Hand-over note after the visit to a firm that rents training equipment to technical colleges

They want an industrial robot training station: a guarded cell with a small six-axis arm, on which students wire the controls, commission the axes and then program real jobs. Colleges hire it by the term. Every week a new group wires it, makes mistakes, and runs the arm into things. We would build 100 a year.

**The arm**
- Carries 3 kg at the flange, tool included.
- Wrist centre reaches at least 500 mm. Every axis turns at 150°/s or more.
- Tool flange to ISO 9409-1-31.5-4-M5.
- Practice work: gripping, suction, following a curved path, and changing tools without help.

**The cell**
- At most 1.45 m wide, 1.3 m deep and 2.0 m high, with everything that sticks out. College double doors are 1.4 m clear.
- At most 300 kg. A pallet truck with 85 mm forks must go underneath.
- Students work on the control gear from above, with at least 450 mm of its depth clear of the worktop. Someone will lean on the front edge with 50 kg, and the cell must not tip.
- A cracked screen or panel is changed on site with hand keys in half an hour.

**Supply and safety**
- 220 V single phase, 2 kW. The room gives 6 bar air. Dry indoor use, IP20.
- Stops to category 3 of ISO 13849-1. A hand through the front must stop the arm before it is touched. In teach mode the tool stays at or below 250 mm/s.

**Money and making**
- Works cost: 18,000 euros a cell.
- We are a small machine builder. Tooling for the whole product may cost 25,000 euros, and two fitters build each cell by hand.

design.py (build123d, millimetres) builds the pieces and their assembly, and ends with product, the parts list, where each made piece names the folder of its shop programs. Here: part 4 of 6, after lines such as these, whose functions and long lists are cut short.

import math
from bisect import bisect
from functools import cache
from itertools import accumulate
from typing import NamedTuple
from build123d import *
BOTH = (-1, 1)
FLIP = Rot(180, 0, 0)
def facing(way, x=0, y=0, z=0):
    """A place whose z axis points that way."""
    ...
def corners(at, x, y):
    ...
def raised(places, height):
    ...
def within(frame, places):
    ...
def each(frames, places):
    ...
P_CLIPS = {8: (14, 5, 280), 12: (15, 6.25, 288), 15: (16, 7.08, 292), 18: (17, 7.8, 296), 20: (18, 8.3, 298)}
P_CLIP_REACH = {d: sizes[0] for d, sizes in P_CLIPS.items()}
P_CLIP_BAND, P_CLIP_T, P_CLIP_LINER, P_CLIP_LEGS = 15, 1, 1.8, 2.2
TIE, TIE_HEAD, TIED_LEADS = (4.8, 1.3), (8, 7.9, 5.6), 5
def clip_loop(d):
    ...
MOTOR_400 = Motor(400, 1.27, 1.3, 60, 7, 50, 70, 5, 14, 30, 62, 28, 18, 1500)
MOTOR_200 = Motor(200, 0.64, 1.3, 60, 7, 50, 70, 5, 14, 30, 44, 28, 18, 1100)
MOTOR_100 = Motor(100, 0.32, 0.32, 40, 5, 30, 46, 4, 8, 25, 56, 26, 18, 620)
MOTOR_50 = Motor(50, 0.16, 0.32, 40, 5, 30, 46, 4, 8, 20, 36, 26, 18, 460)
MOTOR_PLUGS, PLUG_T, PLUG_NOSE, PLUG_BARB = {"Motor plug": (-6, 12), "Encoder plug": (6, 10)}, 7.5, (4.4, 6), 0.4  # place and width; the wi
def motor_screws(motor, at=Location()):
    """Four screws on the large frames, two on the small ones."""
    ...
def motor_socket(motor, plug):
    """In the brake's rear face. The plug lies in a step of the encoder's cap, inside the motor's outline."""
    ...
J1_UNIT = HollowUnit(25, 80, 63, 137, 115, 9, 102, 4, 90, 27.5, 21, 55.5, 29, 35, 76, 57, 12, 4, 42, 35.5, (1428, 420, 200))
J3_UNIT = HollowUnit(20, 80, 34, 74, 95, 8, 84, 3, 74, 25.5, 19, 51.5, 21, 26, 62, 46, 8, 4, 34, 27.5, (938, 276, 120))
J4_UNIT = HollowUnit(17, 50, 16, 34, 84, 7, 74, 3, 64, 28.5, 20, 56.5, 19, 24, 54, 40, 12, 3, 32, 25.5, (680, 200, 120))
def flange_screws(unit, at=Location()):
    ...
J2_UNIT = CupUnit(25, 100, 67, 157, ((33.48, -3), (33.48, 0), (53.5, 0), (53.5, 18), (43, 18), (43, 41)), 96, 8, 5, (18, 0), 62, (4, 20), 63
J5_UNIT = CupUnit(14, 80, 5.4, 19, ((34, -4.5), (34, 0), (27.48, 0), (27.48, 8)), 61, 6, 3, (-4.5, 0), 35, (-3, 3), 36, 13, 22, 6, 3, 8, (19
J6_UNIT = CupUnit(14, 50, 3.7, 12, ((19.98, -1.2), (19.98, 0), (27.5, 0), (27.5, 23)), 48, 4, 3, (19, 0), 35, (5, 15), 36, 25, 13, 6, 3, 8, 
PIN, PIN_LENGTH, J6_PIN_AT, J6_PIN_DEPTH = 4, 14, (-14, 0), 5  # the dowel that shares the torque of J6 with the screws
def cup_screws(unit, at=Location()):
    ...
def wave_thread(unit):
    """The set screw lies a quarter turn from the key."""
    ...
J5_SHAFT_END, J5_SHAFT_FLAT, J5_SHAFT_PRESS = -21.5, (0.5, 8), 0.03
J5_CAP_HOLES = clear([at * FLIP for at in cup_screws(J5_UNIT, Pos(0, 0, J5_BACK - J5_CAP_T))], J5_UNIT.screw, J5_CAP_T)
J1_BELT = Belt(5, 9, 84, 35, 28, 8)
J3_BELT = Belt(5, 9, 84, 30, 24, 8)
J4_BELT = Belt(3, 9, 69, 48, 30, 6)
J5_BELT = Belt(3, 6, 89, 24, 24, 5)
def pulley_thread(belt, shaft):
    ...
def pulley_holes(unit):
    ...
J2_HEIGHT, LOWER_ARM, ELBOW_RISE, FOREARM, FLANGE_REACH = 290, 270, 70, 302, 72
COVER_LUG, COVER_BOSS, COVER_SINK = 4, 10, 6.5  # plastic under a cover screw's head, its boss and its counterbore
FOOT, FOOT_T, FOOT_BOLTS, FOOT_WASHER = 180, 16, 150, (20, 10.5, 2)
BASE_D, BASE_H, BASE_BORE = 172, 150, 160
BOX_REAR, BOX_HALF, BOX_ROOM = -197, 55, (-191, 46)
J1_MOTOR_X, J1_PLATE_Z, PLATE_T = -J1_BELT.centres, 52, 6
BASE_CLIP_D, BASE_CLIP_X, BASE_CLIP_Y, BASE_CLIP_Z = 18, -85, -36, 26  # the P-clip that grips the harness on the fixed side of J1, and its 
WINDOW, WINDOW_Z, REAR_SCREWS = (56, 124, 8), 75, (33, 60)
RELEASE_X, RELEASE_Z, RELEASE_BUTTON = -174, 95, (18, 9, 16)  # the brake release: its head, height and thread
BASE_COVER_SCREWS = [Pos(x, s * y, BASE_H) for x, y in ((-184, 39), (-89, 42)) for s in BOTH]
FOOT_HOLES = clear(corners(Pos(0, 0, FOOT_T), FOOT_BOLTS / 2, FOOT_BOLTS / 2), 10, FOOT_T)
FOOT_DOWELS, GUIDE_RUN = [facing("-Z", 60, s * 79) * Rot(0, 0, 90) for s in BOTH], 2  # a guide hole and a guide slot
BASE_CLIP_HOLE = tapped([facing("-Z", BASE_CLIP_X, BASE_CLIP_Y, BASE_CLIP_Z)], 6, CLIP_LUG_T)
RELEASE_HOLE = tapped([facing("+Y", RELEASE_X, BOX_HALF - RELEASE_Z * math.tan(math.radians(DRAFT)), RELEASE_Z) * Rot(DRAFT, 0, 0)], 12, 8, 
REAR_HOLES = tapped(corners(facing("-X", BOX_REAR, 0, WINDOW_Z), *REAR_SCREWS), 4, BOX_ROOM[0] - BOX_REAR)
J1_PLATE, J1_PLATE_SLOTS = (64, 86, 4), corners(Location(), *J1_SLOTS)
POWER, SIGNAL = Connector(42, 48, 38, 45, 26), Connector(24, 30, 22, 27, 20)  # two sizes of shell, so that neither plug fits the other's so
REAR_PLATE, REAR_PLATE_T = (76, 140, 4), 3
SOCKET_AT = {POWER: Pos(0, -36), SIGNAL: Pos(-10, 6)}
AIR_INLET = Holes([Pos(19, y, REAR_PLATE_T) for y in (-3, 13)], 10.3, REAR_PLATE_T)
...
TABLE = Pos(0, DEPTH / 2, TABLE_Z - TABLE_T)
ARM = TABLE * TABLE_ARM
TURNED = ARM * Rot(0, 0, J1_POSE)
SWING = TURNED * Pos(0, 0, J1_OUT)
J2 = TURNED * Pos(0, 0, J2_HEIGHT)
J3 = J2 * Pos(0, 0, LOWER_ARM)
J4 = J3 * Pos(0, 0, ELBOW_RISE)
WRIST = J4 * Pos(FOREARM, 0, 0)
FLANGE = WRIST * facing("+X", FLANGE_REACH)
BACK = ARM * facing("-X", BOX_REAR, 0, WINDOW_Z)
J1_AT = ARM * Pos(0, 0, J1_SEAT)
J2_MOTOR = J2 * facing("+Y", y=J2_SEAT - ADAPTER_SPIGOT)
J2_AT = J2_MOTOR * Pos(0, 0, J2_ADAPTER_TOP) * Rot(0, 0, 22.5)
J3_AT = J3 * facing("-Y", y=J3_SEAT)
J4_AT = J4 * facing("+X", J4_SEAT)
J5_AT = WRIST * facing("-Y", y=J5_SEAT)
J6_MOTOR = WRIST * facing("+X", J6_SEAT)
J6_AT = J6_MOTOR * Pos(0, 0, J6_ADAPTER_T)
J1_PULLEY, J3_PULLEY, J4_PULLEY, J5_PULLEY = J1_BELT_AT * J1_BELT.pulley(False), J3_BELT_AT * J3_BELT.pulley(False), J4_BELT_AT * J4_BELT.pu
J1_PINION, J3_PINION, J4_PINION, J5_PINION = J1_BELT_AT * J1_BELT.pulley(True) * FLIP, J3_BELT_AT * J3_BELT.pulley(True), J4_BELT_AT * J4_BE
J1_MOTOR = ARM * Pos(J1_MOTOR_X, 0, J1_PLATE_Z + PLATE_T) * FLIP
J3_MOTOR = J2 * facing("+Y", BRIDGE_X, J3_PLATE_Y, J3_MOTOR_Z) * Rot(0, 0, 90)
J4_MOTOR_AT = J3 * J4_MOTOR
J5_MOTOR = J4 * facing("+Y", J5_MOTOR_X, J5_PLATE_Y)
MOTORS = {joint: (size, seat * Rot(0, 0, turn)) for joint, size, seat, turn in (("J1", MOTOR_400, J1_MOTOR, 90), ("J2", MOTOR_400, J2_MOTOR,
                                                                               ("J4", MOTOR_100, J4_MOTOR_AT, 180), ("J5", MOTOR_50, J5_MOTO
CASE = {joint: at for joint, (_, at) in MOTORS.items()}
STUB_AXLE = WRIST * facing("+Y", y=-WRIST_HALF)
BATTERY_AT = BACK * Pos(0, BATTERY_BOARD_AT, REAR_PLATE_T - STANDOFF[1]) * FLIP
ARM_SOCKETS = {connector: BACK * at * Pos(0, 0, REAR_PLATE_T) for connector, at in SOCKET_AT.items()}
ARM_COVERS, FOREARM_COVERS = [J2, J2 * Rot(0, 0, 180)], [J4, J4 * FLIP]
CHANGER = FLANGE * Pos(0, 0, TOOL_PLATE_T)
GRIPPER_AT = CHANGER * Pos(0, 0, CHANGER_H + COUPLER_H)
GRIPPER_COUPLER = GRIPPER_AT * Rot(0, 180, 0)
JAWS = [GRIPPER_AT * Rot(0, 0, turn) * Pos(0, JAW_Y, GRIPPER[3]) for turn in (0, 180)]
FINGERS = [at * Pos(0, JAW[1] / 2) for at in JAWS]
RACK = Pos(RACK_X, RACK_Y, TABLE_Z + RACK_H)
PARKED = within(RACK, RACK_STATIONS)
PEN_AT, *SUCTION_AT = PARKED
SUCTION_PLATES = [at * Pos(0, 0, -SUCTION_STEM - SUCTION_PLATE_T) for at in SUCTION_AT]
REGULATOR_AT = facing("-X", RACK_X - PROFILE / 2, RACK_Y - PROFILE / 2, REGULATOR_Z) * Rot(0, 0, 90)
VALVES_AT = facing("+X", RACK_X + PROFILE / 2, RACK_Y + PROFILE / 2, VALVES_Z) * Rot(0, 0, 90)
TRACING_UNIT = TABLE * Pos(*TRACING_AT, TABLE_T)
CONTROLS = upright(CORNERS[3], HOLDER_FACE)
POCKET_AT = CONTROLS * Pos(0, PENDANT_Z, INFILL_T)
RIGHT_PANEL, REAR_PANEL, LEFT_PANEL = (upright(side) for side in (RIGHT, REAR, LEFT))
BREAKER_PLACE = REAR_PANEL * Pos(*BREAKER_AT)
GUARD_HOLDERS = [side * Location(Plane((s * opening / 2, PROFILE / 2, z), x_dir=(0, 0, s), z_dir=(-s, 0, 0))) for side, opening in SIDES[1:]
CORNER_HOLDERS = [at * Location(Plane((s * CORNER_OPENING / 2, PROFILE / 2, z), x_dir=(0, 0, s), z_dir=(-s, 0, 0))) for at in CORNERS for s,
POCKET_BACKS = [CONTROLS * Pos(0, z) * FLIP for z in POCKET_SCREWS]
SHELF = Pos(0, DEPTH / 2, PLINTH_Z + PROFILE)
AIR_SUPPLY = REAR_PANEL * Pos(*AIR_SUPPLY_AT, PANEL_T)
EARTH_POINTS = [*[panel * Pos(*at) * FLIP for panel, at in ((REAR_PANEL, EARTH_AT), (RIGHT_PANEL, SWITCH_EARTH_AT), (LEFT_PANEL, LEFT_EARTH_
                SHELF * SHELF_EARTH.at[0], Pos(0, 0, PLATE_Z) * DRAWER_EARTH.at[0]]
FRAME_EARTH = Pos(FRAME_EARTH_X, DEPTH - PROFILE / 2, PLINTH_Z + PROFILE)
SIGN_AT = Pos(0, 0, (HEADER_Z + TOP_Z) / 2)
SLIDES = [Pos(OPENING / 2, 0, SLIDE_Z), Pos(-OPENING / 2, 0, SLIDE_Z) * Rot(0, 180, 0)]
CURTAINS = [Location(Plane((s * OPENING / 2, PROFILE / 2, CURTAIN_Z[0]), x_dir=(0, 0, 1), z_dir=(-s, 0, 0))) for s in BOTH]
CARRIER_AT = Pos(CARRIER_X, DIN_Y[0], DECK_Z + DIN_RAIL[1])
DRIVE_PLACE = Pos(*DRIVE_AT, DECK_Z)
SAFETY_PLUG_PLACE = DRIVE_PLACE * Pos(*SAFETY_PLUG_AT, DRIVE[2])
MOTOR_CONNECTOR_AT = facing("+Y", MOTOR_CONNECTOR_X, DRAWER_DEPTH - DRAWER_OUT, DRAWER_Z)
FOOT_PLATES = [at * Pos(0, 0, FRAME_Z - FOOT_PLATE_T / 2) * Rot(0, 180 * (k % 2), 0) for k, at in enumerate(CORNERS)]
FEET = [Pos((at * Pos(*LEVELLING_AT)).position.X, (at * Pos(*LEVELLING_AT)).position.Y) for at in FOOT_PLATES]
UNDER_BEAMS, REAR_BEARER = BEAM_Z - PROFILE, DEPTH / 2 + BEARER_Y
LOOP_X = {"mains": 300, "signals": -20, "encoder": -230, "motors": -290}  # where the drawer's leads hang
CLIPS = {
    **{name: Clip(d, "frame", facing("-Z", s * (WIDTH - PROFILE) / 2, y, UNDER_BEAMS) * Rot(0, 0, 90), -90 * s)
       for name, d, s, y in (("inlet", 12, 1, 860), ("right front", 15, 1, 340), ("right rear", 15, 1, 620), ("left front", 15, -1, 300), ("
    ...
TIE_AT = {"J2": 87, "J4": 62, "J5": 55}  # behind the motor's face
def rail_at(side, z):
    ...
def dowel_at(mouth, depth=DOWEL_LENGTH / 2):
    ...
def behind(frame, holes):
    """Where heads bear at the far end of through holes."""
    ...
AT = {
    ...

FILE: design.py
    "Long beam": [rail_at(REAR, PLINTH_Z), rail_at(FRONT, BEAM_Z), rail_at(REAR, BEAM_Z)],
    "Side beam": [rail_at(side, z) for z in (PLINTH_Z, BEAM_Z) for side in (RIGHT, LEFT)],
    "Bearer": [Pos(0, DEPTH / 2 + s * BEARER_Y, BEAM_Z) for s in BOTH],
    "Long rail": [rail_at(FRONT, MID_Z), rail_at(FRONT, HEADER_Z), rail_at(FRONT, TOP_Z), rail_at(REAR, TOP_Z)],
    "Side rail": [rail_at(side, TOP_Z) for side in (RIGHT, LEFT)],
    "Corner beam": [rail_at(at, PLINTH_Z) for at in CORNERS],
    "Corner rail": [rail_at(at, TOP_Z) for at in CORNERS],
    "Foot plate": FOOT_PLATES,
    "Cap plate": raised(CORNERS, HEIGHT),
    "Levelling foot stud": FEET,
    "Levelling foot base": FEET,
    "Foot lock nut": raised(FEET, FRAME_Z - FOOT_PLATE_T - LOCK_NUT),
    "Infill": [upright(at, HOLDER_FACE) for at in CORNERS[:3]],
    "Side guard": [upright(side, HOLDER_FACE) for side in (RIGHT, LEFT)],
    "Guard holder": GUARD_HOLDERS + CORNER_HOLDERS,
    "Light curtain bar": CURTAINS,
    "Light curtain window": CURTAINS,
    "Light curtain foot": [at * Pos(CURTAIN_CAP / 2 - CURTAIN_TAIL, 0) for at in CURTAINS],
    "Light curtain cap": [at * Pos(CURTAIN_Z[1] - CURTAIN_Z[0] - CURTAIN_CAP / 2, 0) for at in CURTAINS],
    "Contact block": [CONTROLS * Pos(0, STOP_BUTTON_Z) * FLIP, CONTROLS * Pos(0, RESET_BUTTON_Z) * FLIP],
    "Washer": [*each(GUARD_HOLDERS, raised(HOLDER_THREAD.at, GUARD_T)), *each(CORNER_HOLDERS, raised(HOLDER_THREAD.at, INFILL_T)), *POCKET_BACKS],
    "Pocket nut": raised(POCKET_BACKS, WASHER[2]),
    "Toothed washer": EARTH_POINTS,
    "Earth nut": raised(EARTH_POINTS, TOOTHED_WASHER[2]),
    "Slide rail": SLIDES,
    "Slide runner": SLIDES,
    "Drawer side rail": [Pos(s * DUCT_X, DRAWER_SIDE_Y, DRAWER_Z) * Rot(0, 0, 90) for s in BOTH],
    "Drawer cross rail": [Pos(0, y, DRAWER_Z) for y in DRAWER_CROSS_Y],
    "Handle": [facing("-Y", s * HANDLE_X, -DRAWER_OUT, DRAWER_Z) for s in BOTH],
    **{f"{kind} duct{part}": places for kind, places in DUCTS.items() for part in ("", " lid")},
    "Drawer clinch nut": behind(Pos(0, 0, PLATE_Z), DRAWER_PLATE_HOLES[1]),
    "Trough clinch nut": within(TRACING_UNIT, TRACING_HOLES.at),
    "Top hat rail": DIN_RAILS,
    **{name: module.places for name, module in MODULES.items()},
    "Drive plug": within(DRIVE_PLACE, DRIVE_PLUGS),
    "Data plug": [DRIVE_PLACE * Pos(*at, DRIVE[2]) for at in DRIVE_OUTLETS],
    "Suction stem": SUCTION_AT,
    "Suction plate": SUCTION_PLATES,
    "Suction cup": [at * Pos(s * CUP_X, 0) for at in SUCTION_PLATES for s in BOTH],

    **{name: [at * Pos(s * CUP_X, 0, SUCTION_PLATE_T) * Rot(0, 0, 90) for at in SUCTION_PLATES] for name, s in (("Cup tee", -1), ("Cup elbow", 1))},
    "Tool coupler": [GRIPPER_COUPLER, *PARKED],
    "Short workpiece": [Pos(*at, TABLE_Z) for at in WORKPIECES[0]],
    "Foot washer": within(ARM, FOOT_HOLES.at),
    "Socket nut": [BACK * SOCKET_AT[SIGNAL] * FLIP, REAR_PANEL * Pos(*INLET_AT) * FLIP],
    "Standoff": [BACK * at * FLIP for at in STANDOFF_HOLES.at],
    "Air bulkhead": [*within(BACK, AIR_INLET.at), *within(J4, USER_HOLES[1].at)],
    "Bulkhead nut": behind(BACK, AIR_INLET),
    "Air elbow": [*[at * Rot(0, 0, 180) for at in within(CHANGER, CHANGER_PORTS.at) + within(GRIPPER_AT, GRIPPER_PORT.at)], *within(GRIPPER_COUPLER, COUPLER_PORT.at),
                  *[at * Rot(0, 0, 90) for at in each(SUCTION_AT, COUPLER_PORT.at)]],
    "Dowel": [*[dowel_at(ARM * at) for at in FOOT_DOWELS], dowel_at(J2 * SHOULDER_FOOT_DOWEL.at[0]), *[dowel_at(J2 * at) for at in BRIDGE_DOWEL_HOLES.at], dowel_at(FLANGE * FLANGE_HOLES[1].at[0])],
    **{f"P-clip {d} {part}": [clip.at for clip in CLIPS.values() if clip.d == d] for d in P_CLIPS for part in ("band", "liner")},
    "Short cable tie": [CASE[joint] * Pos(0, 0, -TIE_AT[joint]) for joint in ("J4", "J5")],
    **{plug: [at * motor_socket(size, plug) for size, at in MOTORS.values()] for plug in MOTOR_PLUGS},
    "Buffer": within(J2, BUFFER_HOLES.at),
    "J4 motor nut": within(J3, J4_NUTS),
    "Wrist cap": [WRIST, WRIST * FLIP],
    "Locating pin": [dowel_at(FLANGE * Pos(*J6_PIN_AT), FLANGE_T + J6_PIN_DEPTH), *[dowel_at(RACK * at, PIN_LENGTH - RACK_PIN_PROUD) for at in RACK_PIN_HOLES.at]],
    "Tool dowel": [dowel_at(at, TOOL_DOWEL[1] / 2) for at in within(GRIPPER_AT, tool_dowels(FLIP).at) + each(SUCTION_AT, STEM_DOWELS[0].at + STEM_DOWELS[1].at)],
    "Slot cap": [facing("-Y", s * SLOT_CAP_X, -DRAWER_OUT, DRAWER_Z) for s in BOTH],
    "Arm cover": ARM_COVERS,
    "Finger": FINGERS,
    "Gripper jaw": JAWS,
}
SCREW_KINDS = {"ISO4762": "Cap screw", "ISO7380": "Button screw", "ISO10642": "Countersunk screw", "ISO4026": "Set screw"}


class Screws(NamedTuple):
    """The screws of one job. clamp is what lies under the heads of those that go into hammer nuts."""
    size: str
    body: str
    at: list
    clamp: float = 0
    lock: bool = False

    @property
    def name(self):
        standard, thread = self.size.split()
        return f"{SCREW_KINDS[standard]} {thread}" + ", thread lock" * self.lock


def locked(size, body, at, clamp=0):
    """Screws that carry the arm or shake with it have a locking patch on their thread."""
    return Screws(size, body, at, clamp, True)


def motor_bolts(motor, at):
    return [place * FLIP for place in motor_screws(motor, at * Pos(0, 0, -motor.flange))]


def cover_screws(frames, rim, spots):
    return [at * facing("+Y", x, rim + COVER_LUG, z) for at in frames for x, z in spots]


def ear_screws(at, size):
    return [at * Pos(s * (size[0] / 2 + 8), 0, EAR_T) for s in BOTH]


SET_SCREW = {14: "ISO4026 M4x6", 8: "ISO4026 M3x4"}
SCREWS = {
    "J1 reducer": locked("ISO4762 M4x20", "frame", flange_screws(J1_UNIT, J1_AT * Pos(0, 0, J1_UNIT.flange_t))),
    "J1 pulley": locked("ISO4762 M3x8", "J1 input", within(J1_PULLEY, pulley_holes(J1_UNIT).at)),
    "J1 motor": locked("ISO4762 M5x12", "frame", motor_bolts(MOTOR_400, J1_MOTOR)),
    "J1 motor plate": locked("ISO4762 M5x14", "frame", [J1_MOTOR * at * FLIP for at in J1_PLATE_SLOTS]),
    "J1 pinion": locked(SET_SCREW[14], "J1 rotor", within(J1_PINION, pulley_thread(J1_BELT, 14).at)),
    "base clips": locked("ISO4762 M6x10", "frame", within(ARM, raised(BASE_CLIP_HOLE.at, P_CLIP_LEGS))),
    "connector plate": Screws("ISO4762 M4x10", "frame", within(ARM, raised(REAR_HOLES.at, REAR_PLATE_T))),
    "battery board": Screws("ISO4762 M3x8", "frame", corners(BATTERY_AT * Pos(0, 0, BOARD_T), *BATTERY_BOARD_HOLES)),
    "base cover": Screws("ISO4762 M3x10", "frame", within(ARM, raised(BASE_COVER_SCREWS, COVER_LUG))),
    "foot": locked("ISO4762 M10x30", "frame", raised(AT["Foot washer"], FOOT_WASHER[2])),
    "swing plate": locked("ISO4762 M4x16", "shoulder", behind(SWING, SWING_OUTPUT_HOLES)),
    "J1 stop": locked("ISO4762 M8x10", "shoulder", within(SWING, SWING_STOP.at)),
    "shoulder": locked("ISO4762 M6x16", "shoulder", behind(J2, SHOULDER_FOOT_HOLES)),
    "J2 motor": locked("ISO4762 M5x14", "shoulder", motor_bolts(MOTOR_400, J2_MOTOR)),
    "J2 wave generator": locked(SET_SCREW[14], "J2 rotor", within(J2_AT, wave_thread(J2_UNIT).at)),
    "J2 reducer": locked("ISO4762 M5x40", "shoulder", cup_screws(J2_UNIT, J2_AT * Pos(0, 0, J2_UNIT.screw_z[0]))),
    "lower arm": locked("ISO4762 M6x20", "lower arm", within(J2, ARM_HUB_HOLES.at)),
    "J3 reducer": locked("ISO4762 M3x16", "lower arm", flange_screws(J3_UNIT, J3_AT * Pos(0, 0, J3_UNIT.flange_t))),
    "J3 pulley": locked("ISO4762 M3x8", "J3 input", within(J3_PULLEY, pulley_holes(J3_UNIT).at)),
    "J3 motor": locked("ISO4762 M5x12", "lower arm", motor_bolts(MOTOR_200, J3_MOTOR)),
    "J3 motor plate": locked("ISO4762 M4x12", "lower arm", within(J3_MOTOR, raised(J3_PLATE_SLOTS, PLATE_T))),
    "J3 pinion": locked(SET_SCREW[14], "J3 rotor", within(J3_PINION, pulley_thread(J3_BELT, 14).at)),
    "arm support": locked("ISO4762 M5x20", "lower arm", behind(J2, SUPPORT_HOLES[0])),
    "lower arm clips": locked("ISO4762 M6x10", "lower arm", within(J2, raised(CLIP_HOLES.at, P_CLIP_LEGS))),
    "arm covers": Screws("ISO4762 M3x10", "lower arm", cover_screws(ARM_COVERS, ARM_RIM, ARM_COVER_SCREWS)),
    "elbow": locked("ISO4762 M4x16", "elbow", behind(J3, ELBOW_OUTPUT_HOLES)),
    "J4 reducer": locked("ISO4762 M3x16", "elbow", flange_screws(J4_UNIT, J4_AT * Pos(0, 0, J4_UNIT.flange_t))),
    "J4 pulley": locked("ISO4762 M3x8", "J4 input", within(J4_PULLEY, pulley_holes(J4_UNIT).at)),
    "J4 motor": locked("ISO4762 M4x12", "elbow", motor_bolts(MOTOR_100, J4_MOTOR_AT)),
    "J4 motor bracket": locked("ISO4762 M4x12", "elbow", within(J3, J4_BRACKET_HOLES.at)),
    "J4 pinion": locked(SET_SCREW[8], "J4 rotor", within(J4_PINION, pulley_thread(J4_BELT, 8).at)),
    "elbow cover": Screws("ISO4762 M3x10", "elbow", within(J3, raised(ELBOW_COVER_SCREWS, COVER_LUG))),
    "forearm": locked("ISO4762 M3x14", "forearm", behind(J4, FORE_OUTPUT_HOLES)),
    "J5 reducer": locked("ISO4762 M3x14", "forearm", within(J5_AT, J5_CAP_HOLES.at)),
    "J5 pulley": locked(SET_SCREW[8], "J5 input", [J5_PULLEY * facing("+Y", y=J5_UNIT.shaft - J5_SHAFT_FLAT[0])]),
    "J5 motor": locked("ISO4762 M4x10", "forearm", motor_bolts(MOTOR_50, J5_MOTOR)),
    "J5 motor plate": locked("ISO4762 M3x10", "forearm", within(J5_MOTOR, raised(J5_PLATE_SLOTS, J5_PLATE_T))),
    "J5 pinion": locked(SET_SCREW[8], "J5 rotor", within(J5_PINION, pulley_thread(J5_BELT, 8).at)),
    "stub axle": locked("ISO4762 M3x20", "wrist", within(STUB_AXLE, AXLE_SCREW_HOLES.at)),
    "forearm covers": Screws("ISO4762 M3x10", "forearm", cover_screws(FOREARM_COVERS, FORE_SIDE, FORE_COVER_SCREWS)),
    "wrist": locked("ISO10642 M3x8", "wrist", within(WRIST, WRIST_OUTPUT_HOLES.at)),
    "wrist cap": Screws("ISO4762 M3x8", "wrist", within(WRIST, raised(WRIST_CAP_HOLES.at, WRIST_CAP_TAB[1]))),
    "J6 motor": locked("ISO4762 M4x10", "wrist", motor_bolts(MOTOR_50, J6_MOTOR)),
    "J6 wave generator": locked(SET_SCREW[8], "J6 rotor", within(J6_AT, wave_thread(J6_UNIT).at)),
    "J6 reducer": locked("ISO4762 M3x30", "wrist", cup_screws(J6_UNIT, J6_AT * Pos(0, 0, J6_UNIT.screw_z[0]))),
    "tool flange": locked("ISO4762 M3x10", "flange", within(FLANGE, FLANGE_HOLES[2].at)),
    "tool plate": locked("ISO4762 M5x12", "flange", within(FLANGE, raised(TOOL_PLATE_HOLES[0].at, -TOOL_PLATE_HOLES[0].head[1]))),
    "changer": locked("ISO4762 M4x14", "flange", corners(CHANGER * Pos(0, 0, CHANGER_FLANGE[3]), *CHANGER_SCREWS)),
    "gripper": locked("ISO4762 M8x20", "flange", raised(AT["Tool coupler"][:1], COUPLER_WEB)),
    **{f"finger {k}": locked("ISO4762 M3x10", f"jaw {k}", within(at, FINGER_HOLES.at)) for k, at in enumerate(FINGERS, 1)},
    **{f"tool {k}": locked("ISO4762 M8x20", "frame", raised([at], COUPLER_WEB)) for k, at in enumerate(PARKED)},
    **{f"suction plate {k}": locked("ISO4762 M8x20", "frame", behind(at, SUCTION_HOLES[0])) for k, at in enumerate(SUCTION_PLATES, 1)},
    "rack": locked("ISO4762 M8x30", "frame", behind(TABLE, TABLE_HOLES[3])),
    "rack plate": locked("ISO10642 M8x25", "frame", within(RACK, RACK_HOLES.at)),
    "regulator": Screws("ISO7380 M6x12", "frame", ear_screws(REGULATOR_AT, REGULATOR), EAR_T),
    "valves": Screws("ISO7380 M6x12", "frame", ear_screws(VALVES_AT, VALVES), EAR_T),
    "tracing unit": Screws("ISO4762 M4x16", "frame", behind(TABLE, TABLE_HOLES[4])),
    **{f"{name}-{k}": locked("ISO7380 M8x20", "drawer" if "Drawer" in name else "frame", within(at, raised(RAILS[name.lower().replace(" ", "_")][2].at, LIP)))
       for name in ("Front plinth", "Long beam", "Side beam", "Bearer", "Long rail", "Side rail", "Drawer cross rail") for k, at in enumerate(AT[name], 1)},
    "foot plates": locked("ISO7380 M8x25", "frame", [at * FLIP for at in each(CORNERS, post_screws(FRAME_Z - FOOT_PLATE_T))]),
    "corner beams": Screws("ISO7380 M6x20", "frame", [rail_at(at, FRAME_Z - FOOT_PLATE_T) * FLIP for at in CORNERS], FOOT_PLATE_T),
    "cap plates": locked("ISO7380 M8x20", "frame", each(AT["Cap plate"], CAP_PLATE_HOLES[0].at)),
    "corner rails": Screws("ISO7380 M6x12", "frame", each(AT["Cap plate"], CAP_PLATE_HOLES[1].at), CAP_PLATE_T),
    "shelf": Screws("ISO7380 M6x12", "frame", within(SHELF, SHELF_HOLES.at), SHELF_T),
    "table": locked("ISO10642 M6x20", "frame", within(TABLE, TABLE_SCREWS), TABLE_T),
    "panels": Screws("ISO7380 M6x12", "frame", [upright(side) * Pos(*at, PANEL_T) for side, opening in SIDES[1:] for at in panel_screws(opening)], PANEL_T),
    "breaker box": Screws("ISO7380 M4x10", "frame", within(BREAKER_PLACE, raised(BREAKER_THREADS.at, PANEL_T))),
    "sign": Screws("ISO7380 M6x10", "frame", within(SIGN_AT, SIGN_HOLES.at), SIGN_T),
    "guard holders": Screws("ISO7380 M6x16", "frame", raised(AT["Guard holder"], FLOOR_UNDER_HEAD), FLOOR_UNDER_HEAD),
    "guards": Screws("ISO7380 M6x14", "frame", each(GUARD_HOLDERS, raised(HOLDER_THREAD.at, GUARD_T + WASHER[2]))),
    "infills": Screws("ISO7380 M6x16", "frame", each(CORNER_HOLDERS, raised(HOLDER_THREAD.at, INFILL_T + WASHER[2]))),
    "light curtains": Screws("ISO7380 M6x16", "frame", raised(AT["Light curtain foot"] + AT["Light curtain cap"], FLOOR_UNDER_HEAD), FLOOR_UNDER_HEAD),
    "pendant pocket": Screws("ISO7380 M6x20", "frame", within(POCKET_AT, POCKET_HOLES.at)),
    **{f"earth stud {k}": Screws("ISO7380 M6x16", body, [EARTH_POINTS[k - 1] * FLIP * Pos(0, 0, t)])
       for k, (body, t) in enumerate([*[("frame", PANEL_T)] * 3, ("frame", SHELF_T), ("drawer", DRAWER_PLATE_T)], 1)},
    "frame earth": Screws("ISO7380 M6x12", "frame", raised([FRAME_EARTH], WASHER[2]), WASHER[2]),  # the nut's ridges bite through the anodising
    **{f"{body} clips": Screws("ISO4762 M6x10", body, [clip.screw * Pos(0, 0, P_CLIP_LEGS) for clip in CLIPS.values() if clip.body == body], P_CLIP_LEGS) for body in ("frame", "drawer")},
    "slides": Screws("ISO7380 M6x16", "frame", each(SLIDES, raised(SLIDE_FIXINGS, FLOOR_UNDER_HEAD)), FLOOR_UNDER_HEAD),
    "runners": Screws("ISO4762 M4x35", "drawer", [facing(way, s * (DUCT_X - PROFILE / 2 + SLOT_DEPTH), y, DRAWER_Z) for way, s in (("+X", -1), ("-X", 1)) for y in SLIDE_SCREWS]),
    "handles": Screws("ISO7380 M6x16", "drawer", each(AT["Handle"], [Pos(s * HANDLE_HOLES / 2, 0, FLOOR_UNDER_HEAD) for s in BOTH]), FLOOR_UNDER_HEAD),
    "outer ducts": Screws("ISO7380 M6x12", "drawer", OUTER_DUCT_SCREWS, DUCT_WALL + DRAWER_PLATE_T),
    "inner ducts": Screws("ISO7380 M4x6", "drawer", INNER_DUCT_SCREWS),
    "top hat rails": Screws("ISO7380 M4x6", "drawer", DIN_RAIL_SCREWS),
    "drive": Screws("ISO7380 M4x6", "drawer", DRIVE_FIXINGS),
    "motor connector": Screws("ISO7380 M6x12", "drawer", ear_screws(MOTOR_CONNECTOR_AT, MOTOR_CONNECTOR), EAR_T),
    "interface board": Screws("ISO4762 M3x8", "drawer", within(CARRIER_AT, raised(CARRIER_THREADS.at, BOARD_T))),
}

# each screw and each hammer nut: its job, the name of its copy, its place
FASTENERS = []
for job, screws in SCREWS.items():
    for name, places in ((screws.name, screws.at), ("Hammer nut", raised(screws.at, -screws.clamp - LIP) if screws.clamp else [])):
        for at in places:
            AT.setdefault(name, []).append(at)
            FASTENERS.append((job, f"{name}-{len(AT[name])}", at))


# ================================================================ cables and tubes


def rounded(vector, digits=2):
    return [round(v, digits) + 0.0 for v in vector]


def on(body, *points, frame=Location()):
    return [(body, (frame * Pos(*point)).position) for point in points]


def laid(d, finish, points, radius=0):
    """A cable along straight runs, with each corner rounded."""
    radius = radius or 3.3 * d
    runs = [b[1] - a[1] for a, b in zip(points, points[1:])]
    turns = [0, *(radius * math.tan(math.radians(u.get_angle(v)) / 2) for u, v in zip(runs, runs[1:])), 0]
    fits = [min(1, run.length / (a + b + 0.01)) for run, a, b in zip(runs, turns, turns[1:])]
    marks = [(*points[0], runs[0])]
    for k, (body, corner) in enumerate(points[1:-1], 1):
        cut = turns[k] * min(fits[k - 1], fits[k])
        marks += [(body, corner - runs[k - 1].normalized() * cut, runs[k - 1]), (body, corner + runs[k].normalized() * cut, runs[k])]
    marks.append((*points[-1], runs[-1]))
    kept = [mark for mark, after in zip(marks, marks[1:]) if (after[1] - mark[1]).length > 1] + marks[-1:]
    return {"d": d, "finish": finish, "through": [[body, rounded(at), rounded(way.normalized(), 3)] for body, at, way in kept]}


# ---------------------------------------------------------------- the harness, in the arm's coordinates

# The leads as they lie flat along walls, each with its place in the round bundle: rings from the middle, and degrees.
LANES = {"J3 power": (2, 210), "J4 power": (2, 150), "J5 power": (1, 180), "J6 power": (1, 240), "changer air": (1, 120), "J2 power": (2, 270), "user signals": (0, 0),
         "J2 encoder": (2, 90), "tool air": (1, 60), "J6 encoder": (1, 300), "J5 encoder": (1, 0), "J4 encoder": (2, 30), "J3 encoder": (2, 330)}
WRIST_LANES = [lane for lane, (ring, _) in LANES.items() if ring < 2]
LEAD_PITCH, POWER_LEAD, SIGNAL_LEAD = 4.4, {"J1": 5, "J2": 5, "J3": 4.5, "J4": 4.5, "J5": 4.5, "J6": 4.5}, 4
J3_Z, J4_Z = J2_HEIGHT + LOWER_ARM, J2_HEIGHT + LOWER_ARM + ELBOW_RISE
RISER_X, FLOOR_Z, OVER_J2_MOTOR, ALONG_FOREARM, ALONG_J6_MOTOR = -168, 12, -97.5, -55, -23.5
UNDER_J2_MOTOR, UNDER_J4_MOTOR = J2_HEIGHT - (MOTOR_400.square + TIED_LEADS) / 2, J3_Z + J4_MOTOR_Z - (MOTOR_100.square + TIED_LEADS) / 2  # tied there
IN_CLIPS = -CLIP_BOSS_TOP - clip_loop(HARNESS_D).position.Z
BASE_BUNDLE_Y, BASE_BUNDLE_Z = BASE_CLIP_Y + P_CLIP_REACH[BASE_CLIP_D], BASE_CLIP_Z - clip_loop(BASE_CLIP_D).position.Z
SOCKET_END = BOX_REAR - REAR_PLATE_T + SOCKET_BACK


def socket_back(connector, u=0, v=0):
    at = SOCKET_AT[connector].position
    return SOCKET_END, at.X + u, WINDOW_Z - at.Y + v


def plug_end(lane, rear=False):
    """The middle of a motor plug's side, or of its rear."""
    joint, job = lane.split()
    size, at = MOTORS[joint]
    spot = at * motor_socket(size, "Motor plug" if job == "power" else "Encoder plug") * (Pos(0, 0, -size.encoder) if rear else Pos(0, PLUG_T / 2 - 0.1, -size.encoder / 2))
    return tuple(((ARM if joint == "J1" else TURNED).inverse() * spot).position)

def harness(lane):
    """The corners of one lead, from the base's sockets to its plug."""
    (ring, turn), (joint, job) = LANES[lane], lane.split()
    across, row = (LEAD_PITCH * (0, 1, math.sqrt(3))[ring] * part(math.radians(turn)) for part in (math.cos, math.sin))
    flat_at = (list(LANES).index(lane) - len(LANES) // 2) * LEAD_PITCH
    if job == "air":
        inlet = AIR_INLET.at[joint == "tool"].position
        start = (BOX_REAR - REAR_PLATE_T + BULKHEAD[2], inlet.X, WINDOW_Z - inlet.Y)
    else:
        start = socket_back(POWER if job == "power" else SIGNAL, across, row)
    way = [("frame", start), ("frame", (RISER_X, *start[1:])), ("frame", (RISER_X, flat_at, FLOOR_Z))]
    way += [("frame", (BASE_CLIP_X + s * P_CLIP_BAND, BASE_BUNDLE_Y + across, BASE_BUNDLE_Z - row)) for s in BOTH]
    way += [("frame", (row, across, FLOOR_Z)), ("shoulder", (row, across, BASE_H + 20)), ("shoulder", (flat_at, 0, UNDER_J2_MOTOR))]
    if joint == "J2":
        return way + [("shoulder", (flat_at, -68, UNDER_J2_MOTOR)), ("shoulder", plug_end(lane))]
    way += [("shoulder", (flat_at, OVER_J2_MOTOR, UNDER_J2_MOTOR)), ("shoulder", (across, OVER_J2_MOTOR, J2_HEIGHT)), ("lower arm", (across, IN_CLIPS + row, J2_HEIGHT + 55))]
    if joint == "J3":
        end = plug_end(lane, True)
        return way + [("lower arm", (across, IN_CLIPS + row, J2_HEIGHT + 92)), ("lower arm", (end[0], IN_CLIPS + row, J2_HEIGHT + J3_MOTOR_Z - 18)), ("lower arm", end)]
    way += [("lower arm", (across, IN_CLIPS + row, J3_Z + row)), ("elbow", (across, across, J3_Z + row))]
    if joint == "J4":
        end = plug_end(lane)
        return way + [("elbow", (*end[:2], J4_Z - 15)), ("elbow", end)]
    flat_at = (WRIST_LANES.index(lane) - len(WRIST_LANES) // 2) * LEAD_PITCH
    way += [("elbow", (-6, flat_at, UNDER_J4_MOTOR)), ("elbow", (20, flat_at, UNDER_J4_MOTOR)), ("elbow", (42, across, J4_Z + row))]
    beside = J5_MOTOR_X - (MOTOR_50.square + TIED_LEADS) / 2
    if joint == "J5":
        return way + [("forearm", (169, across, J4_Z + row)), ("forearm", (172, -28, J4_Z + row)), ("forearm", plug_end(lane))]
    if joint == "J6":
        end = plug_end(lane)
        z = J4_Z + math.copysign(LEAD_PITCH / 2, end[2] - J4_Z)
        return way + [("forearm", (beside, across, J4_Z + row)), ("forearm", (beside, ALONG_FOREARM, z)), ("forearm", (FOREARM + 7.5, ALONG_FOREARM, z)),
                      ("wrist", (FOREARM + 7.5, ALONG_J6_MOTOR, z)), ("wrist", (FOREARM + WRIST_REAR, ALONG_J6_MOTOR, z)), ("wrist", end)]
    port = {"changer air": USER_HOLES[1].at[0], "tool air": USER_HOLES[1].at[1], "user signals": USER_HOLES[0].at[0]}[lane].position
    over = [("forearm", (177, across, J4_Z + 27))] if port.X > beside + 5 else []
    return way + [("forearm", (168, across, J4_Z + row)), *over, ("forearm", (port.X, 0, J4_Z + 27)), ("forearm", (port.X, 0, J4_Z + port.Z - (BULKHEAD[2] if job == "air" else USER_SOCKET[2])))]


def lead(lane, way):
    joint, job = lane.split()
    d, finish = {"power": (POWER_LEAD.get(joint), "orange plastic"), "encoder": (SIGNAL_LEAD, "green plastic"), "air": (AIR_TUBE, "black plastic"), "signals": (SIGNAL_LEAD, "grey plastic")}[job]
    return laid(d, finish, [(body, ((ARM if body == "frame" else TURNED) * Pos(*at)).position) for body, at in way])


HOSE_COIL_X, HOSE_COIL_D, HOSE_COIL_PITCH, HOSE_COIL_TURNS = FOREARM + 14, 26, 4.4, 3  # a coiled length of each polyurethane hose pays out as J6 winds the hose round the tool


def hose_coil(z):
    """The corners of a coil along x, above the hose's run or below it."""
    square = [(-HOSE_EYE_Y - HOSE_COIL_D * u, z + math.copysign(HOSE_COIL_D, z) * v) for u, v in ((0, 0), (1, 0), (1, 1), (0, 1))]
    return [(HOSE_COIL_X + k * HOSE_COIL_PITCH / 4, *square[k % 4]) for k in range(4 * HOSE_COIL_TURNS + 2)]


def tool_hose(port, fitting, out, z):
    """From the top of the forearm in a short loop that clears the lower arm, through the eyes of the left cover and a coil, and in a slack bow to the tool."""
    x, top = port.position.X, USER_PAD_TOP + BULKHEAD[1]
    return laid(AIR_TUBE, "black plastic", on("forearm", (x, 0, top), (x, 0, top + 15), (160 + 2 * z, -16, top + 14), (158 + 2 * z, -54, 46), (168 + 2 * z, -HOSE_EYE_Y, z), *hose_coil(z), frame=J4)
                + on("flange", (FOREARM + 70, -HOSE_EYE_Y - HOSE_COIL_D, z), frame=J4) + on("flange", (out, 0, ELBOW_FITTING[0]), (ELBOW_FITTING[1], 0, ELBOW_FITTING[0]), frame=fitting), 20)


def link_tube(body, start, end):
    """A U between two fittings that look the same way."""
    height, reach = ELBOW_FITTING
    return laid(AIR_TUBE, "black plastic", on(body, (reach, 0, height), (reach + 22, 0, height), frame=start) + on(body, (reach + 22, 0, height), (reach, 0, height), frame=end))


ARM_CABLES = [
    *[lead(lane, harness(lane)) for lane in LANES],
    lead("J1 power", [("frame", at) for at in (socket_back(POWER, 6, 11), (RISER_X - 4, *socket_back(POWER, 6, 13)[1:]), plug_end("J1 power"))]),
    lead("J1 encoder", [("frame", at) for at in (socket_back(SIGNAL, -5, 7), (RISER_X - 6, *socket_back(SIGNAL, -12, 9)[1:]), (RISER_X - 6, -24, 125), plug_end("J1 encoder"))]),
    laid(2.5, "red plastic", on("frame", (0, BATTERY_PLUG, BOARD_T), (0, BATTERY_PLUG, 16), frame=BATTERY_AT) + on("frame", (RISER_X - 7, *socket_back(SIGNAL, 0, -8)[1:]), socket_back(SIGNAL, 0, -8), frame=ARM)),
    *[laid(2, "red plastic", on("frame", (0, 2 * s, -RELEASE_BUTTON[2]), (0, 2 * s, -RELEASE_BUTTON[2] - 20), frame=ARM * RELEASE_HOLE.at[0])
           + on("frame", (RISER_X - 8, *socket_back(POWER, 13 + s, 1.5 * s)[1:]), socket_back(POWER, 13 + s, 1.5 * s), frame=ARM)) for s in BOTH],
    tool_hose(USER_HOLES[1].at[0], AT["Air elbow"][0], 70, 2.2),
    tool_hose(USER_HOLES[1].at[1], AT["Air elbow"][1], 90, -2.2),
    link_tube("flange", *AT["Air elbow"][2:4]),
]

# ---------------------------------------------------------------- the wiring of the cell

FRONT_DUCT, REAR_DUCT = DRAWER_CROSS_Y
DUCT_GAPS = {FRONT_DUCT: duct_slots(DUCT_LENGTHS["Long"]), REAR_DUCT: duct_slots(DUCT_LENGTHS["Long"]), MIDDLE_Y: [DUCTS["Middle"][0].position.X + x for x in duct_slots(DUCT_LENGTHS["Middle"])]}
LOW, MID, HIGH = DECK_Z + 13, DECK_Z + 19, DECK_Z + 25  # layers of wires in the ducts
ON_BOARD = DECK_Z + DIN_RAIL[1] + CARRIER_H + BOARD_T + 3
ALONG_X, ALONG_Y, ALONG_Z = (WIDTH - PROFILE) / 2 - P_CLIP_REACH[15], REAR_BEARER + 60, UNDER_BEAMS - 10  # the leads run under the side beams and behind the bearer
SLACK = ((500, 590), (150, 510), (50, 520))  # y and z of a loop with the drawer out; it hangs 300 lower when the drawer is in
FREE_X, MAINS_X = 238, -2  # where wires cross the front and the rear rail
DRIVE_FRONT = DRIVE_AT[1] - DRIVE[1] / 2 - DRIVE_STEP[0]


def gap(duct, x):
    return min(DUCT_GAPS[duct], key=lambda slot: abs(slot - x))


def terminal(name, end, pole=0):
    """end is -1 for the front of a module, and 1 for its rear. The poles are counted from the left, through all its copies."""
    module = MODULES[name]
    return module.x + (pole + 0.5) * module.width / module.poles, DIN_Y[module.rail] + end * module.length / 2


def to_duct(duct, at):
    """From a terminal through the nearest slot to the middle of a duct."""
    (x, y), way = at, math.copysign(1, duct - at[1])
    return [at, (x, y + 8 * way), (gap(duct, x), duct - 30 * way), (gap(duct, x), duct)]


def in_duct(duct, start, end):
    return to_duct(duct, start) + to_duct(duct, end)[::-1]


def level(z, spots):
    return on("drawer", *[(*at, z) for at, before in zip(spots, [None, *spots]) if at != before])


def wire(finish, duct, start, end, z, d=3):
    return laid(d, finish, level(z, in_duct(duct, start, end)))


def wire_across(finish, start, end, z):
    """From the middle duct over the free part of the front rail into the front duct."""
    return laid(2.5, finish, level(z, in_duct(MIDDLE_Y, start, (FREE_X, DIN_Y[0] + 10)) + in_duct(FRONT_DUCT, (FREE_X, DIN_Y[0] - 10), end)))


def clipped(start, way, u=0, v=0):
    """Goes on from some points, through clips and further points. u and v are the lead's place in its bundle."""
    points = list(start)
    for step in way:
        if step in CLIPS:
            clip = CLIPS[step]
            ends = on(clip.body, *[(u, s * P_CLIP_BAND, v) for s in BOTH], frame=clip.at * clip_loop(clip.d))
            points += sorted(ends, key=lambda end: (end[1] - points[-1][1]).length)
        else:
            points += on(*step, frame=Pos(u, u, -v))
    return points


def loop(name):
    """From the bearer to the drawer's rear rail."""
    x = LOOP_X[name]
    return [("frame", (x, ALONG_Y, ALONG_Z)), name, *[(body, (x, *at)) for body, at in zip(("frame", "drawer", "drawer"), SLACK)], f"drawer {name}"]


FROM_RIGHT = ["right front", "right rear", ("frame", (ALONG_X, ALONG_Y, ALONG_Z)), *loop("mains")]
FROM_LEFT = ["left front", "left rear", ("frame", (-ALONG_X, ALONG_Y, ALONG_Z)), "left bearer", ("frame", (-150, ALONG_Y, ALONG_Z + 18)), *loop("signals")]
TO_SWITCH = [("frame", (ALONG_X, 960, 590)), "post", ("frame", (ALONG_X, 950, ALONG_Z)), "inlet", "right rear", "right front"]


def field_lead(d, finish, start, to, z=MID, beyond=()):
    """From the drawer's clip, through the rear duct, to a terminal."""
    end = start[-1][1]
    inlet = gap(REAR_DUCT, end.X)
    return laid(d, finish, start + level(z, [(inlet, end.Y), (inlet, REAR_DUCT), *to_duct(REAR_DUCT, to)[::-1], *beyond]))


def mains_core(finish, start, name, z):
    return field_lead(3.5, finish, start, (MAINS_X, DIN_Y[1] + 10), z, in_duct(MIDDLE_Y, (MAINS_X, DIN_Y[1] - 10), terminal(name, 1)))


def torque_off_lead():
    """From the top of the last safety relay through the middle, the dividing and the rear duct to the drive's green plug."""
    (x, y, top), plug = module_top("Safety relay", 2, -20), (SAFETY_PLUG_PLACE * Pos(0, 0, SAFETY_PLUG[3])).position
    front, into, divider, out = terminal("Safety relay", -1)[1] - 28, gap(MIDDLE_Y, x), gap(REAR_DUCT, DIVIDER_X), gap(REAR_DUCT, plug.X)
    side = min((DRAWER_MID + slot for slot in duct_slots(DUCT_LENGTHS["Side"])), key=lambda slot: abs(slot - MIDDLE_Y))
    return laid(4, "#e8d060 plastic", on("drawer", (x, y, top), (x, y, top + 18), (into, front, top + 18)) + level(HIGH, [(into, front), (into, side), (divider, side), (divider, REAR_DUCT), (out, REAR_DUCT), (out, REAR_DUCT - 50)])
                + on("drawer", (out, REAR_DUCT - 50, plug.Z + 18), plug + (0, 0, 18), plug))


def bus_lead():
    """From the top of the PLC over the relays into the rear duct, and along it to the first I/O module."""
    (x, y, top), (end, back) = module_top("PLC", 1, 32), terminal("Safety relay", 1, 8)
    spots = in_duct(REAR_DUCT, (gap(REAR_DUCT, end), back + 30), terminal("I/O module", 1))
    return laid(5, "#9cc8dc plastic", on("drawer", (x, y, top), (x, y, top + 40), (*spots[0], top + 40)) + level(HIGH, [spots[0], *spots[3:]]), 18)


def earth_link(start, end, *between):
    return laid(3.5, EARTH, on("frame", (3, 0, 0), (3, 0, 25), frame=start) + on("frame", *between) + on("frame", (-3, 0, 25), (-3, 0, 0), frame=end))


def down_corner(corner, along):
    """Between an infill and the table."""
    return on("frame", (along, 33, TABLE_Z + 25), (along, 33, ALONG_Z), frame=corner)


def motor_lead(k):
    """From a plug of the drive round the ducts to the motor connector."""
    plug, z = AT["Drive plug"][k].position, DECK_Z + 10 + 3.6 * k
    x, out = gap(FRONT_DUCT, plug.X - 8), gap(REAR_DUCT, MOTOR_CONNECTOR_X + (k - 2.5) * DUCT_PITCH)
    front, rear = gap(FRONT_DUCT, -DUCT_X + 6), FRONT_DUCT + DUCT + 8
    return laid(POWER_LEAD[f"J{k + 1}"], "#25a884 plastic", on("drawer", (x, plug.Y - DRIVE_PLUG[1] / 2, plug.Z + 12), (x, rear + 12, plug.Z + 14), (x, rear + 6, z), (x, FRONT_DUCT, z), (front, FRONT_DUCT, z), (front, REAR_DUCT, z), (out, REAR_DUCT, z),
                                           (out, REAR_DUCT + 55, z), (out, REAR_DUCT + 70, DRAWER_Z + MOTOR_CONNECTOR[1] / 2)))


def selector_lead():
    """From the brake selector round the ducts to the motor connector."""
    side, out = gap(FRONT_DUCT, -DUCT_X + 6), gap(REAR_DUCT, MOTOR_CONNECTOR_X + 3.5 * DUCT_PITCH)
    return laid(5, SIGNALS, level(HIGH, [*to_duct(FRONT_DUCT, terminal("Brake selector", -1, 3)), (side, FRONT_DUCT), (side, REAR_DUCT), (out, REAR_DUCT), (out, REAR_DUCT + 55)])
                + on("drawer", (out, REAR_DUCT + 70, DRAWER_Z + MOTOR_CONNECTOR[1] / 2)))


def arm_cable(d, k, coil, way, end):
    x, y = GROMMET_AT[0] + 14 * k - 7, GROMMET_AT[1] + DEPTH / 2
    start = on("frame", (-PLUG_REACH, 0, PLUG_BEND), (-PLUG_REACH - 45, 0, PLUG_BEND), frame=ARM_SOCKETS[(POWER, SIGNAL)[k]]) + on("frame", *coil, (x, y, TABLE_Z + 45), (x, y, ALONG_Z - 3))
    return laid(d, "black rubber", clipped(start, way) + end, 4 * d)


def suction_tube(elbow, tee):
    height, reach = ELBOW_FITTING
    return laid(AIR_TUBE, "black plastic", on("frame", (reach, 0, height), (reach + 40, 0, height), frame=elbow) + on("frame", (0, 0, height + reach + 40), (0, 0, height + reach), frame=tee))


def arch(start, end, top):
    return laid(5, "#9cc8dc plastic", on("drawer", start, (*start[:2], top), (*end[:2], top), end), 45)


def module_top(name, k=0, y=20):
    at = AT[name][k].position
    return at.X, at.Y + y, at.Z + MODULES[name].height


def valve_drop(k):
    """From the back of the valve block, down behind the rack's post."""
    x, y, z = VALVES_AT.position + (20, VALVES[1] / 2, -12)
    return (x + 5 * k, y, z), (x + 5 * k, y + 22, z), (x + 5 * k - 30, y + 30, TABLE_Z + 3), (x + 5 * k - 20, y + 200, TABLE_Z + 3)


def pendant_lead():
    hanks = [point for k in range(3) for point in ((-30 + 8 * k, -115 - 8 * k, 20 + 12 * k), (34 - 6 * k, -115 - 8 * k, 26 + 12 * k), (34 - 6 * k, -36, 30 + 12 * k), (-30 + 8 * k, -36, 32 + 12 * k))][:-2]
    hole = LEAD_HOLE[0] - PENDANT_Z
    return on("frame", (0, -PENDANT_GLAND[1], PENDANT_LEAD), (0, -55, PENDANT_LEAD), *hanks, (0, hole, 40), (0, hole, -60), frame=POCKET_AT)


INLET_BACK, SWITCH_BACK = REAR_PANEL * Pos(*INLET_AT, PANEL_T - SOCKET_BACK) * FLIP, RIGHT_PANEL * Pos(*MAIN_SWITCH_AT, -CONTACT_BLOCK[3]) * FLIP
EARTH_STUD, SWITCH_EARTH_STUD, LEFT_EARTH_STUD, SHELF_EARTH_STUD, DRAWER_EARTH_STUD = raised(EARTH_POINTS, 7)
ON_SHELF, REGULATOR_X = SHELF.position.Z + SHELF_T + 2, REGULATOR_AT.position.X - 40
THROUGH_TABLE = GROMMET_AT[0] - 18, GROMMET_AT[1] + DEPTH / 2
PENDANT_END = terminal("Pendant terminals", 1, 2)
DATA_TOP = [(at * Pos(0, 0, 26)).position for at in AT["Data plug"]]
CORES = (("brown plastic", LOW, "Live terminal"), ("blue plastic", HIGH, "Neutral terminal"))
EARTH, PLUS, MINUS, SIGNALS = "#b5c832 plastic", "red plastic", "blue plastic", "grey plastic"

# Rails. 220 V: inlet, 16 A 30 mA leakage breaker in its box beside the inlet, main switch, the loop to the drawer, red and blue terminals; 1.5 mm2 cores, about 9 A
#   at full load. They feed the 24 V supply and, through two contactors in series, the six-axis drive. The cores that hang to the drawer are drawn without their sheath
# Earth: inlet, a stud on each lower panel and on the shelf, a screw in the frame, earth terminals, a stud on the drawer's plate, supply, drive,
#   and on to the arm in the motor cable. The earth terminals are joined by their rail. The wires' ring lugs are left off
# 24 V, 10 A: the seven fuses of 2.5 A in the fuse block feed controller and pendant; I/O modules and valves; PLC; safety relays, light curtain and coils; the brakes;
#   the drive's logic; and the students' terminals with the interface board. 0 V returns to the terminal strip.
#   Modules of one kind that stand side by side are joined by connectors in their rail
# 3.6 V: the lithium cell on the battery board keeps the encoders' turn counts, through the signal socket.
# Motors J1 to J6 (peaks 8.4, 4.8, 3.3 and 2.1 A by size) and their brakes (0.3 A each): a green plug of the drive, a green lead in the ducts, the motor connector, the thick
#   black cable, the large socket of the base, and an orange robot lead to the motor's plug: six thin-walled ETFE cores, 0.5 mm2 for J1 and J2 and 0.25 mm2 for the others.
#   While the button on the base is held, the fused 24 V of two more cores of that cable opens the brake of the one joint that the selector in the drawer is set to, whatever the relays do.
# Encoders J1 to J6: the drive's data plug, the thin black cable, the small socket of the base, and a green screened lead of three pairs (5 V, data, the cell's 3.6 V) to each encoder's plug.
# Safety, all in two channels and without software: the first relay takes the stop button of the post in series with the pendant's, the second the light curtain, the third the
#   pendant's enabling switch; the pendant's contacts come in its red lead to its terminals, and go on in grey leads. The relays' contacts lie in series. They open both
#   torque-off inputs of the drive (yellow lead), cut the 24 V of the brakes, and drop both contactors, whose mirror contacts lie in the reset button's loop.
#   The pendant's key switch chooses the mode. In automatic its two contacts bridge the two channels of the enabling switch, inside the pendant; in teach they are open.
#   A third contact tells the controller the mode, which holds the tool to 250 mm/s in teach. The stop buttons and the light curtain act in both modes.
# Network, pale blue: drive, controller, PLC, I/O modules. Valves: a grey lead to the I/O modules.
# Air, 6 bar: rear bulkhead, blue tube, regulator, valves, and two black tubes through the arm. One unlocks the changer. The other passes
#   through it to the tool, and its valve switches it between 6 bar for the gripper and the ejector, which vents it or draws the cups' vacuum.
CELL_CABLES = [
    laid(8, "black rubber", on("frame", (0, 0, 0), (0, 0, 45), frame=INLET_BACK) + on("frame", *[(0, -y, BREAKER_GLAND[1]) for y in (BREAKER_BOX[1] / 2 + 25, BREAKER.length / 2)], frame=BREAKER_PLACE)),
    laid(8, "black rubber", clipped(on("frame", *[(0, y, BREAKER_GLAND[1]) for y in (BREAKER.length / 2, BREAKER_BOX[1] / 2 + 35)], frame=BREAKER_PLACE), TO_SWITCH, -2)
         + on("frame", (ALONG_X - 50, 260, ALONG_Z)) + on("frame", (8, 0, 50), (8, 0, 0), frame=SWITCH_BACK)),
    laid(3.5, EARTH, on("frame", (-8, 0, 0), (-8, 0, 30), frame=INLET_BACK) + on("frame", (-3, 0, 25), (-3, 0, 0), frame=EARTH_STUD)),
    laid(3.5, EARTH, clipped(on("frame", (-6, 5, 0), (-6, 5, 75), frame=INLET_BACK), TO_SWITCH, 4) + on("frame", (ALONG_X, 200, ALONG_Z)) + on("frame", (-3, 0, 40), (-3, 0, 0), frame=SWITCH_EARTH_STUD)),
    earth_link(EARTH_STUD, FRAME_EARTH * Pos(0, 0, 5)), earth_link(EARTH_STUD, SHELF_EARTH_STUD), earth_link(SHELF_EARTH_STUD, LEFT_EARTH_STUD, (130, 990, ON_SHELF), (-500, 940, ON_SHELF)),
    mains_core(EARTH, clipped(on("frame", (0, 3, 0), (0, 3, 80), frame=EARTH_STUD) + on("frame", (LOOP_X["mains"], 860, ALONG_Z)), loop("mains")[1:], -2, -2), "Earth terminal", MID),
    *[mains_core(finish, clipped(on("frame", (-8, 6 * s, 0), (-8, 6 * s, 60), frame=SWITCH_BACK), FROM_RIGHT, 2, 2.5 * s), name, z) for s, (finish, z, name) in zip(BOTH, CORES)],
    *[wire(finish, duct, start, end, z) for k, (finish, z, name) in enumerate(CORES) for duct, start, end in (
        (FRONT_DUCT, terminal(name, -1), terminal("Contactor", -1, k)), (MIDDLE_Y, terminal("Contactor", 1, k), terminal("Contactor", 1, 3 + k)),
        (FRONT_DUCT, terminal("Contactor", -1, 3 + k), (-96 - 12 * k, DRIVE_FRONT)), (MIDDLE_Y, terminal(name, 1, 1), terminal("Power supply", -1, 4 - k)))],
    wire(EARTH, FRONT_DUCT, terminal("Earth terminal", -1), (-84, DRIVE_FRONT), MID),
    laid(3, EARTH, on("drawer", (0, -3, 0), frame=DRAWER_EARTH_STUD) + on("drawer", (*terminal("Earth terminal", 1), LOW))),
    wire(EARTH, MIDDLE_Y, terminal("Earth terminal", 1, 2), terminal("Power supply", -1, 2), MID),
    wire_across(PLUS, terminal("Power supply", -1), terminal("Fuse block", -1), LOW),
    wire(MINUS, MIDDLE_Y, terminal("Power supply", -1, 1), terminal("Terminal strip", 1, 8), MID, 2.5),
    *[wire(finish, MIDDLE_Y, terminal(source, 1, k), terminal(name, -1, pole + back), z, 2.5) for k, (name, pole) in enumerate((("Controller", 0), ("I/O module", 6), ("PLC", 1), ("Safety relay", 3)))
      for back, (finish, source, z) in enumerate(((PLUS, "Fuse block", LOW), (MINUS, "Terminal strip", MID)))],
    wire(PLUS, MIDDLE_Y, terminal("Fuse block", 1, 4), terminal("Safety relay", -1, 2), HIGH, 2.5),
    wire_across(PLUS, terminal("Safety relay", -1, 8), (-156, DRIVE_FRONT), HIGH),
    wire(PLUS, MIDDLE_Y, terminal("Fuse block", 1, 6), terminal("Terminal strip", 1, 5), HIGH, 2.5),
    wire_across(PLUS, terminal("Fuse block", 1, 5), (-132, DRIVE_FRONT), MID),
    wire(MINUS, FRONT_DUCT, terminal("Terminal strip", -1), (-144, DRIVE_FRONT), MID, 2.5),
    *[wire(finish, MIDDLE_Y, start, terminal("Contactor", 1, 2 + 3 * k), z, 2.5) for k in (0, 1) for finish, start, z in ((PLUS, terminal("Safety relay", -1, 5 + 2 * k), LOW), (MINUS, terminal("Terminal strip", 1, 4), MID))],
    wire(SIGNALS, FRONT_DUCT, terminal("Contactor", -1, 2), terminal("Contactor", -1, 5), MID, 2.5),
    wire_across(SIGNALS, terminal("Safety relay", -1, 1), terminal("Contactor", -1, 5), MID),
    torque_off_lead(),
    *[wire(SIGNALS, MIDDLE_Y, terminal("Pendant terminals", -1, 2 * k), end, z, 4)
      for k, (end, z) in enumerate(((terminal("Safety relay", -1), LOW), (terminal("Safety relay", -1, 6), MID), (terminal("Controller", -1, 2), HIGH)))],
    *[wire(finish, MIDDLE_Y, start, (CARRIER_X + x, DIN_Y[0] + BOARD_TERMINALS), ON_BOARD, d)
      for finish, d, start, x in ((PLUS, 2.5, terminal("Terminal strip", 1, 6), BOARD_SUPPLY_X + 2.5), (MINUS, 2.5, terminal("Terminal strip", 1, 7), BOARD_SUPPLY_X - 2.5),
                                  (SIGNALS, 4, terminal("I/O module", -1, 2), BOARD_SIGNAL_X))],
    *[wire(SIGNALS, FRONT_DUCT, terminal("Terminal strip", -1, pole), (CARRIER_X + x, DIN_Y[0] - BOARD_TERMINALS), ON_BOARD, 4) for pole, x in ((8, BOARD_SUPPLY_X + 5), (6, BOARD_SIGNAL_X))],
    *[motor_lead(k) for k in range(6)],
    wire(PLUS, MIDDLE_Y, terminal("Fuse block", 1, 4), terminal("Brake selector", 1), MID, 2.5),
    selector_lead(),
    arm_cable(12, 0, [(-190, 795, 1050), (-225, 800, 975), (-150, 830, 915)], [("frame", (LOOP_X["motors"], 830, ALONG_Z)), "motors",
              ("frame", (LOOP_X["motors"], REAR_BEARER - 55, ALONG_Z)), ("frame", (LOOP_X["motors"], SLACK[0][0], SLACK[1][1]))],
              on("drawer", (0, 0, MOTOR_CONNECTOR[2] + 90), (0, 0, MOTOR_CONNECTOR[2]), frame=MOTOR_CONNECTOR_AT)),
    arm_cable(8, 1, [(-150, 790, 990), (-175, 800, 935), (-130, 850, 905)], loop("encoder")[1:], on("drawer", (LOOP_X["encoder"], 47, DATA_TOP[1].Z + 30), DATA_TOP[1] + (0, 0, 40), DATA_TOP[1])),
    laid(5, "#9cc8dc plastic", on("drawer", DATA_TOP[0], DATA_TOP[0] + (10, 0, 50), (-250, -20, 715), (-40, -20, 690), (60, -70, 700), (60, terminal("Controller", 1)[1], 700)), 30),
    arch(module_top("Controller"), module_top("PLC", 1), 785),
    bus_lead(),
    *[field_lead(4, "grey plastic", clipped(on("frame", (0, 0, CONTACT_BLOCK[3]), (0, 0, CONTACT_BLOCK[3] + 16 + 8 * (1 - k)), frame=at) + down_corner(CORNERS[3], -14 - 8 * k), FROM_LEFT, 3.5, 4 * k - 2),
                 terminal("Safety relay", 1, 2 * k), (LOW, HIGH)[k]) for k, at in enumerate(AT["Contact block"])],
    *[field_lead(4, "grey plastic", clipped(on("frame", (s * (OPENING - CURTAIN[0]) / 2, (PROFILE + CURTAIN[1]) / 2, CURTAIN_Z[0] + 10), (s * (OPENING - CURTAIN[0]) / 2, 70, CURTAIN_Z[0] + 10))
                                            + down_corner(corner, -30 * s), way, -1, 4 - (s > 0) * 2), terminal("Safety relay", 1, 4 + s)) for s, corner, way in ((-1, CORNERS[3], FROM_LEFT), (1, CORNERS[0], FROM_RIGHT))],
    field_lead(4, "grey plastic", clipped(on("frame", *valve_drop(0), (*THROUGH_TABLE, TABLE_Z + 20), (*THROUGH_TABLE, ALONG_Z - 20), (LOOP_X["signals"], 850, ALONG_Z)), loop("signals")[1:], 0, -4), terminal("I/O module", 1, 4)),
    laid(7, "#c01818 rubber", clipped(pendant_lead(), FROM_LEFT, -2.5) + on("drawer", (LOOP_X["signals"], 49, 700), (PENDANT_END[0], -25, 682), (PENDANT_END[0], -70, HIGH), (*PENDANT_END, HIGH)), 26),
    laid(SUPPLY_TUBE, "#2a8fd0 plastic", on("frame", (0, 0, -BULKHEAD[2]), (0, 0, -80), frame=AIR_SUPPLY)
         + on("frame", *[(GROMMET_AT[0], THROUGH_TABLE[1] + 20, z) for z in (420, TABLE_Z + 45)], (REGULATOR_X - 80, 760, 960), (REGULATOR_X - 80, RACK_Y - 140, REGULATOR_Z),
              (REGULATOR_X, RACK_Y - 140, REGULATOR_Z), (REGULATOR_X, RACK_Y - PROFILE, REGULATOR_Z)), 40),
    laid(AIR_TUBE, "#2a8fd0 plastic", on("frame", (REGULATOR_X, RACK_Y, REGULATOR_Z), (REGULATOR_X, RACK_Y + 65, REGULATOR_Z), (RACK_X + 35, RACK_Y + 65, VALVES_Z), (RACK_X + 35, RACK_Y + (PROFILE + VALVES[1]) / 2, VALVES_Z))),
    *map(suction_tube, AT["Air elbow"][4:], AT["Cup tee"]), *[link_tube("frame", *ends) for ends in zip(AT["Cup tee"], AT["Cup elbow"])],
    *[laid(AIR_TUBE, "black plastic", on("frame", *valve_drop(s), (-120, 880 + 5 * s, TABLE_Z + 3))
           + on("frame", (0, 0, 90), (0, 0, BULKHEAD[1]), frame=at), 25) for s, at in zip(BOTH, AT["Air bulkhead"])],
]
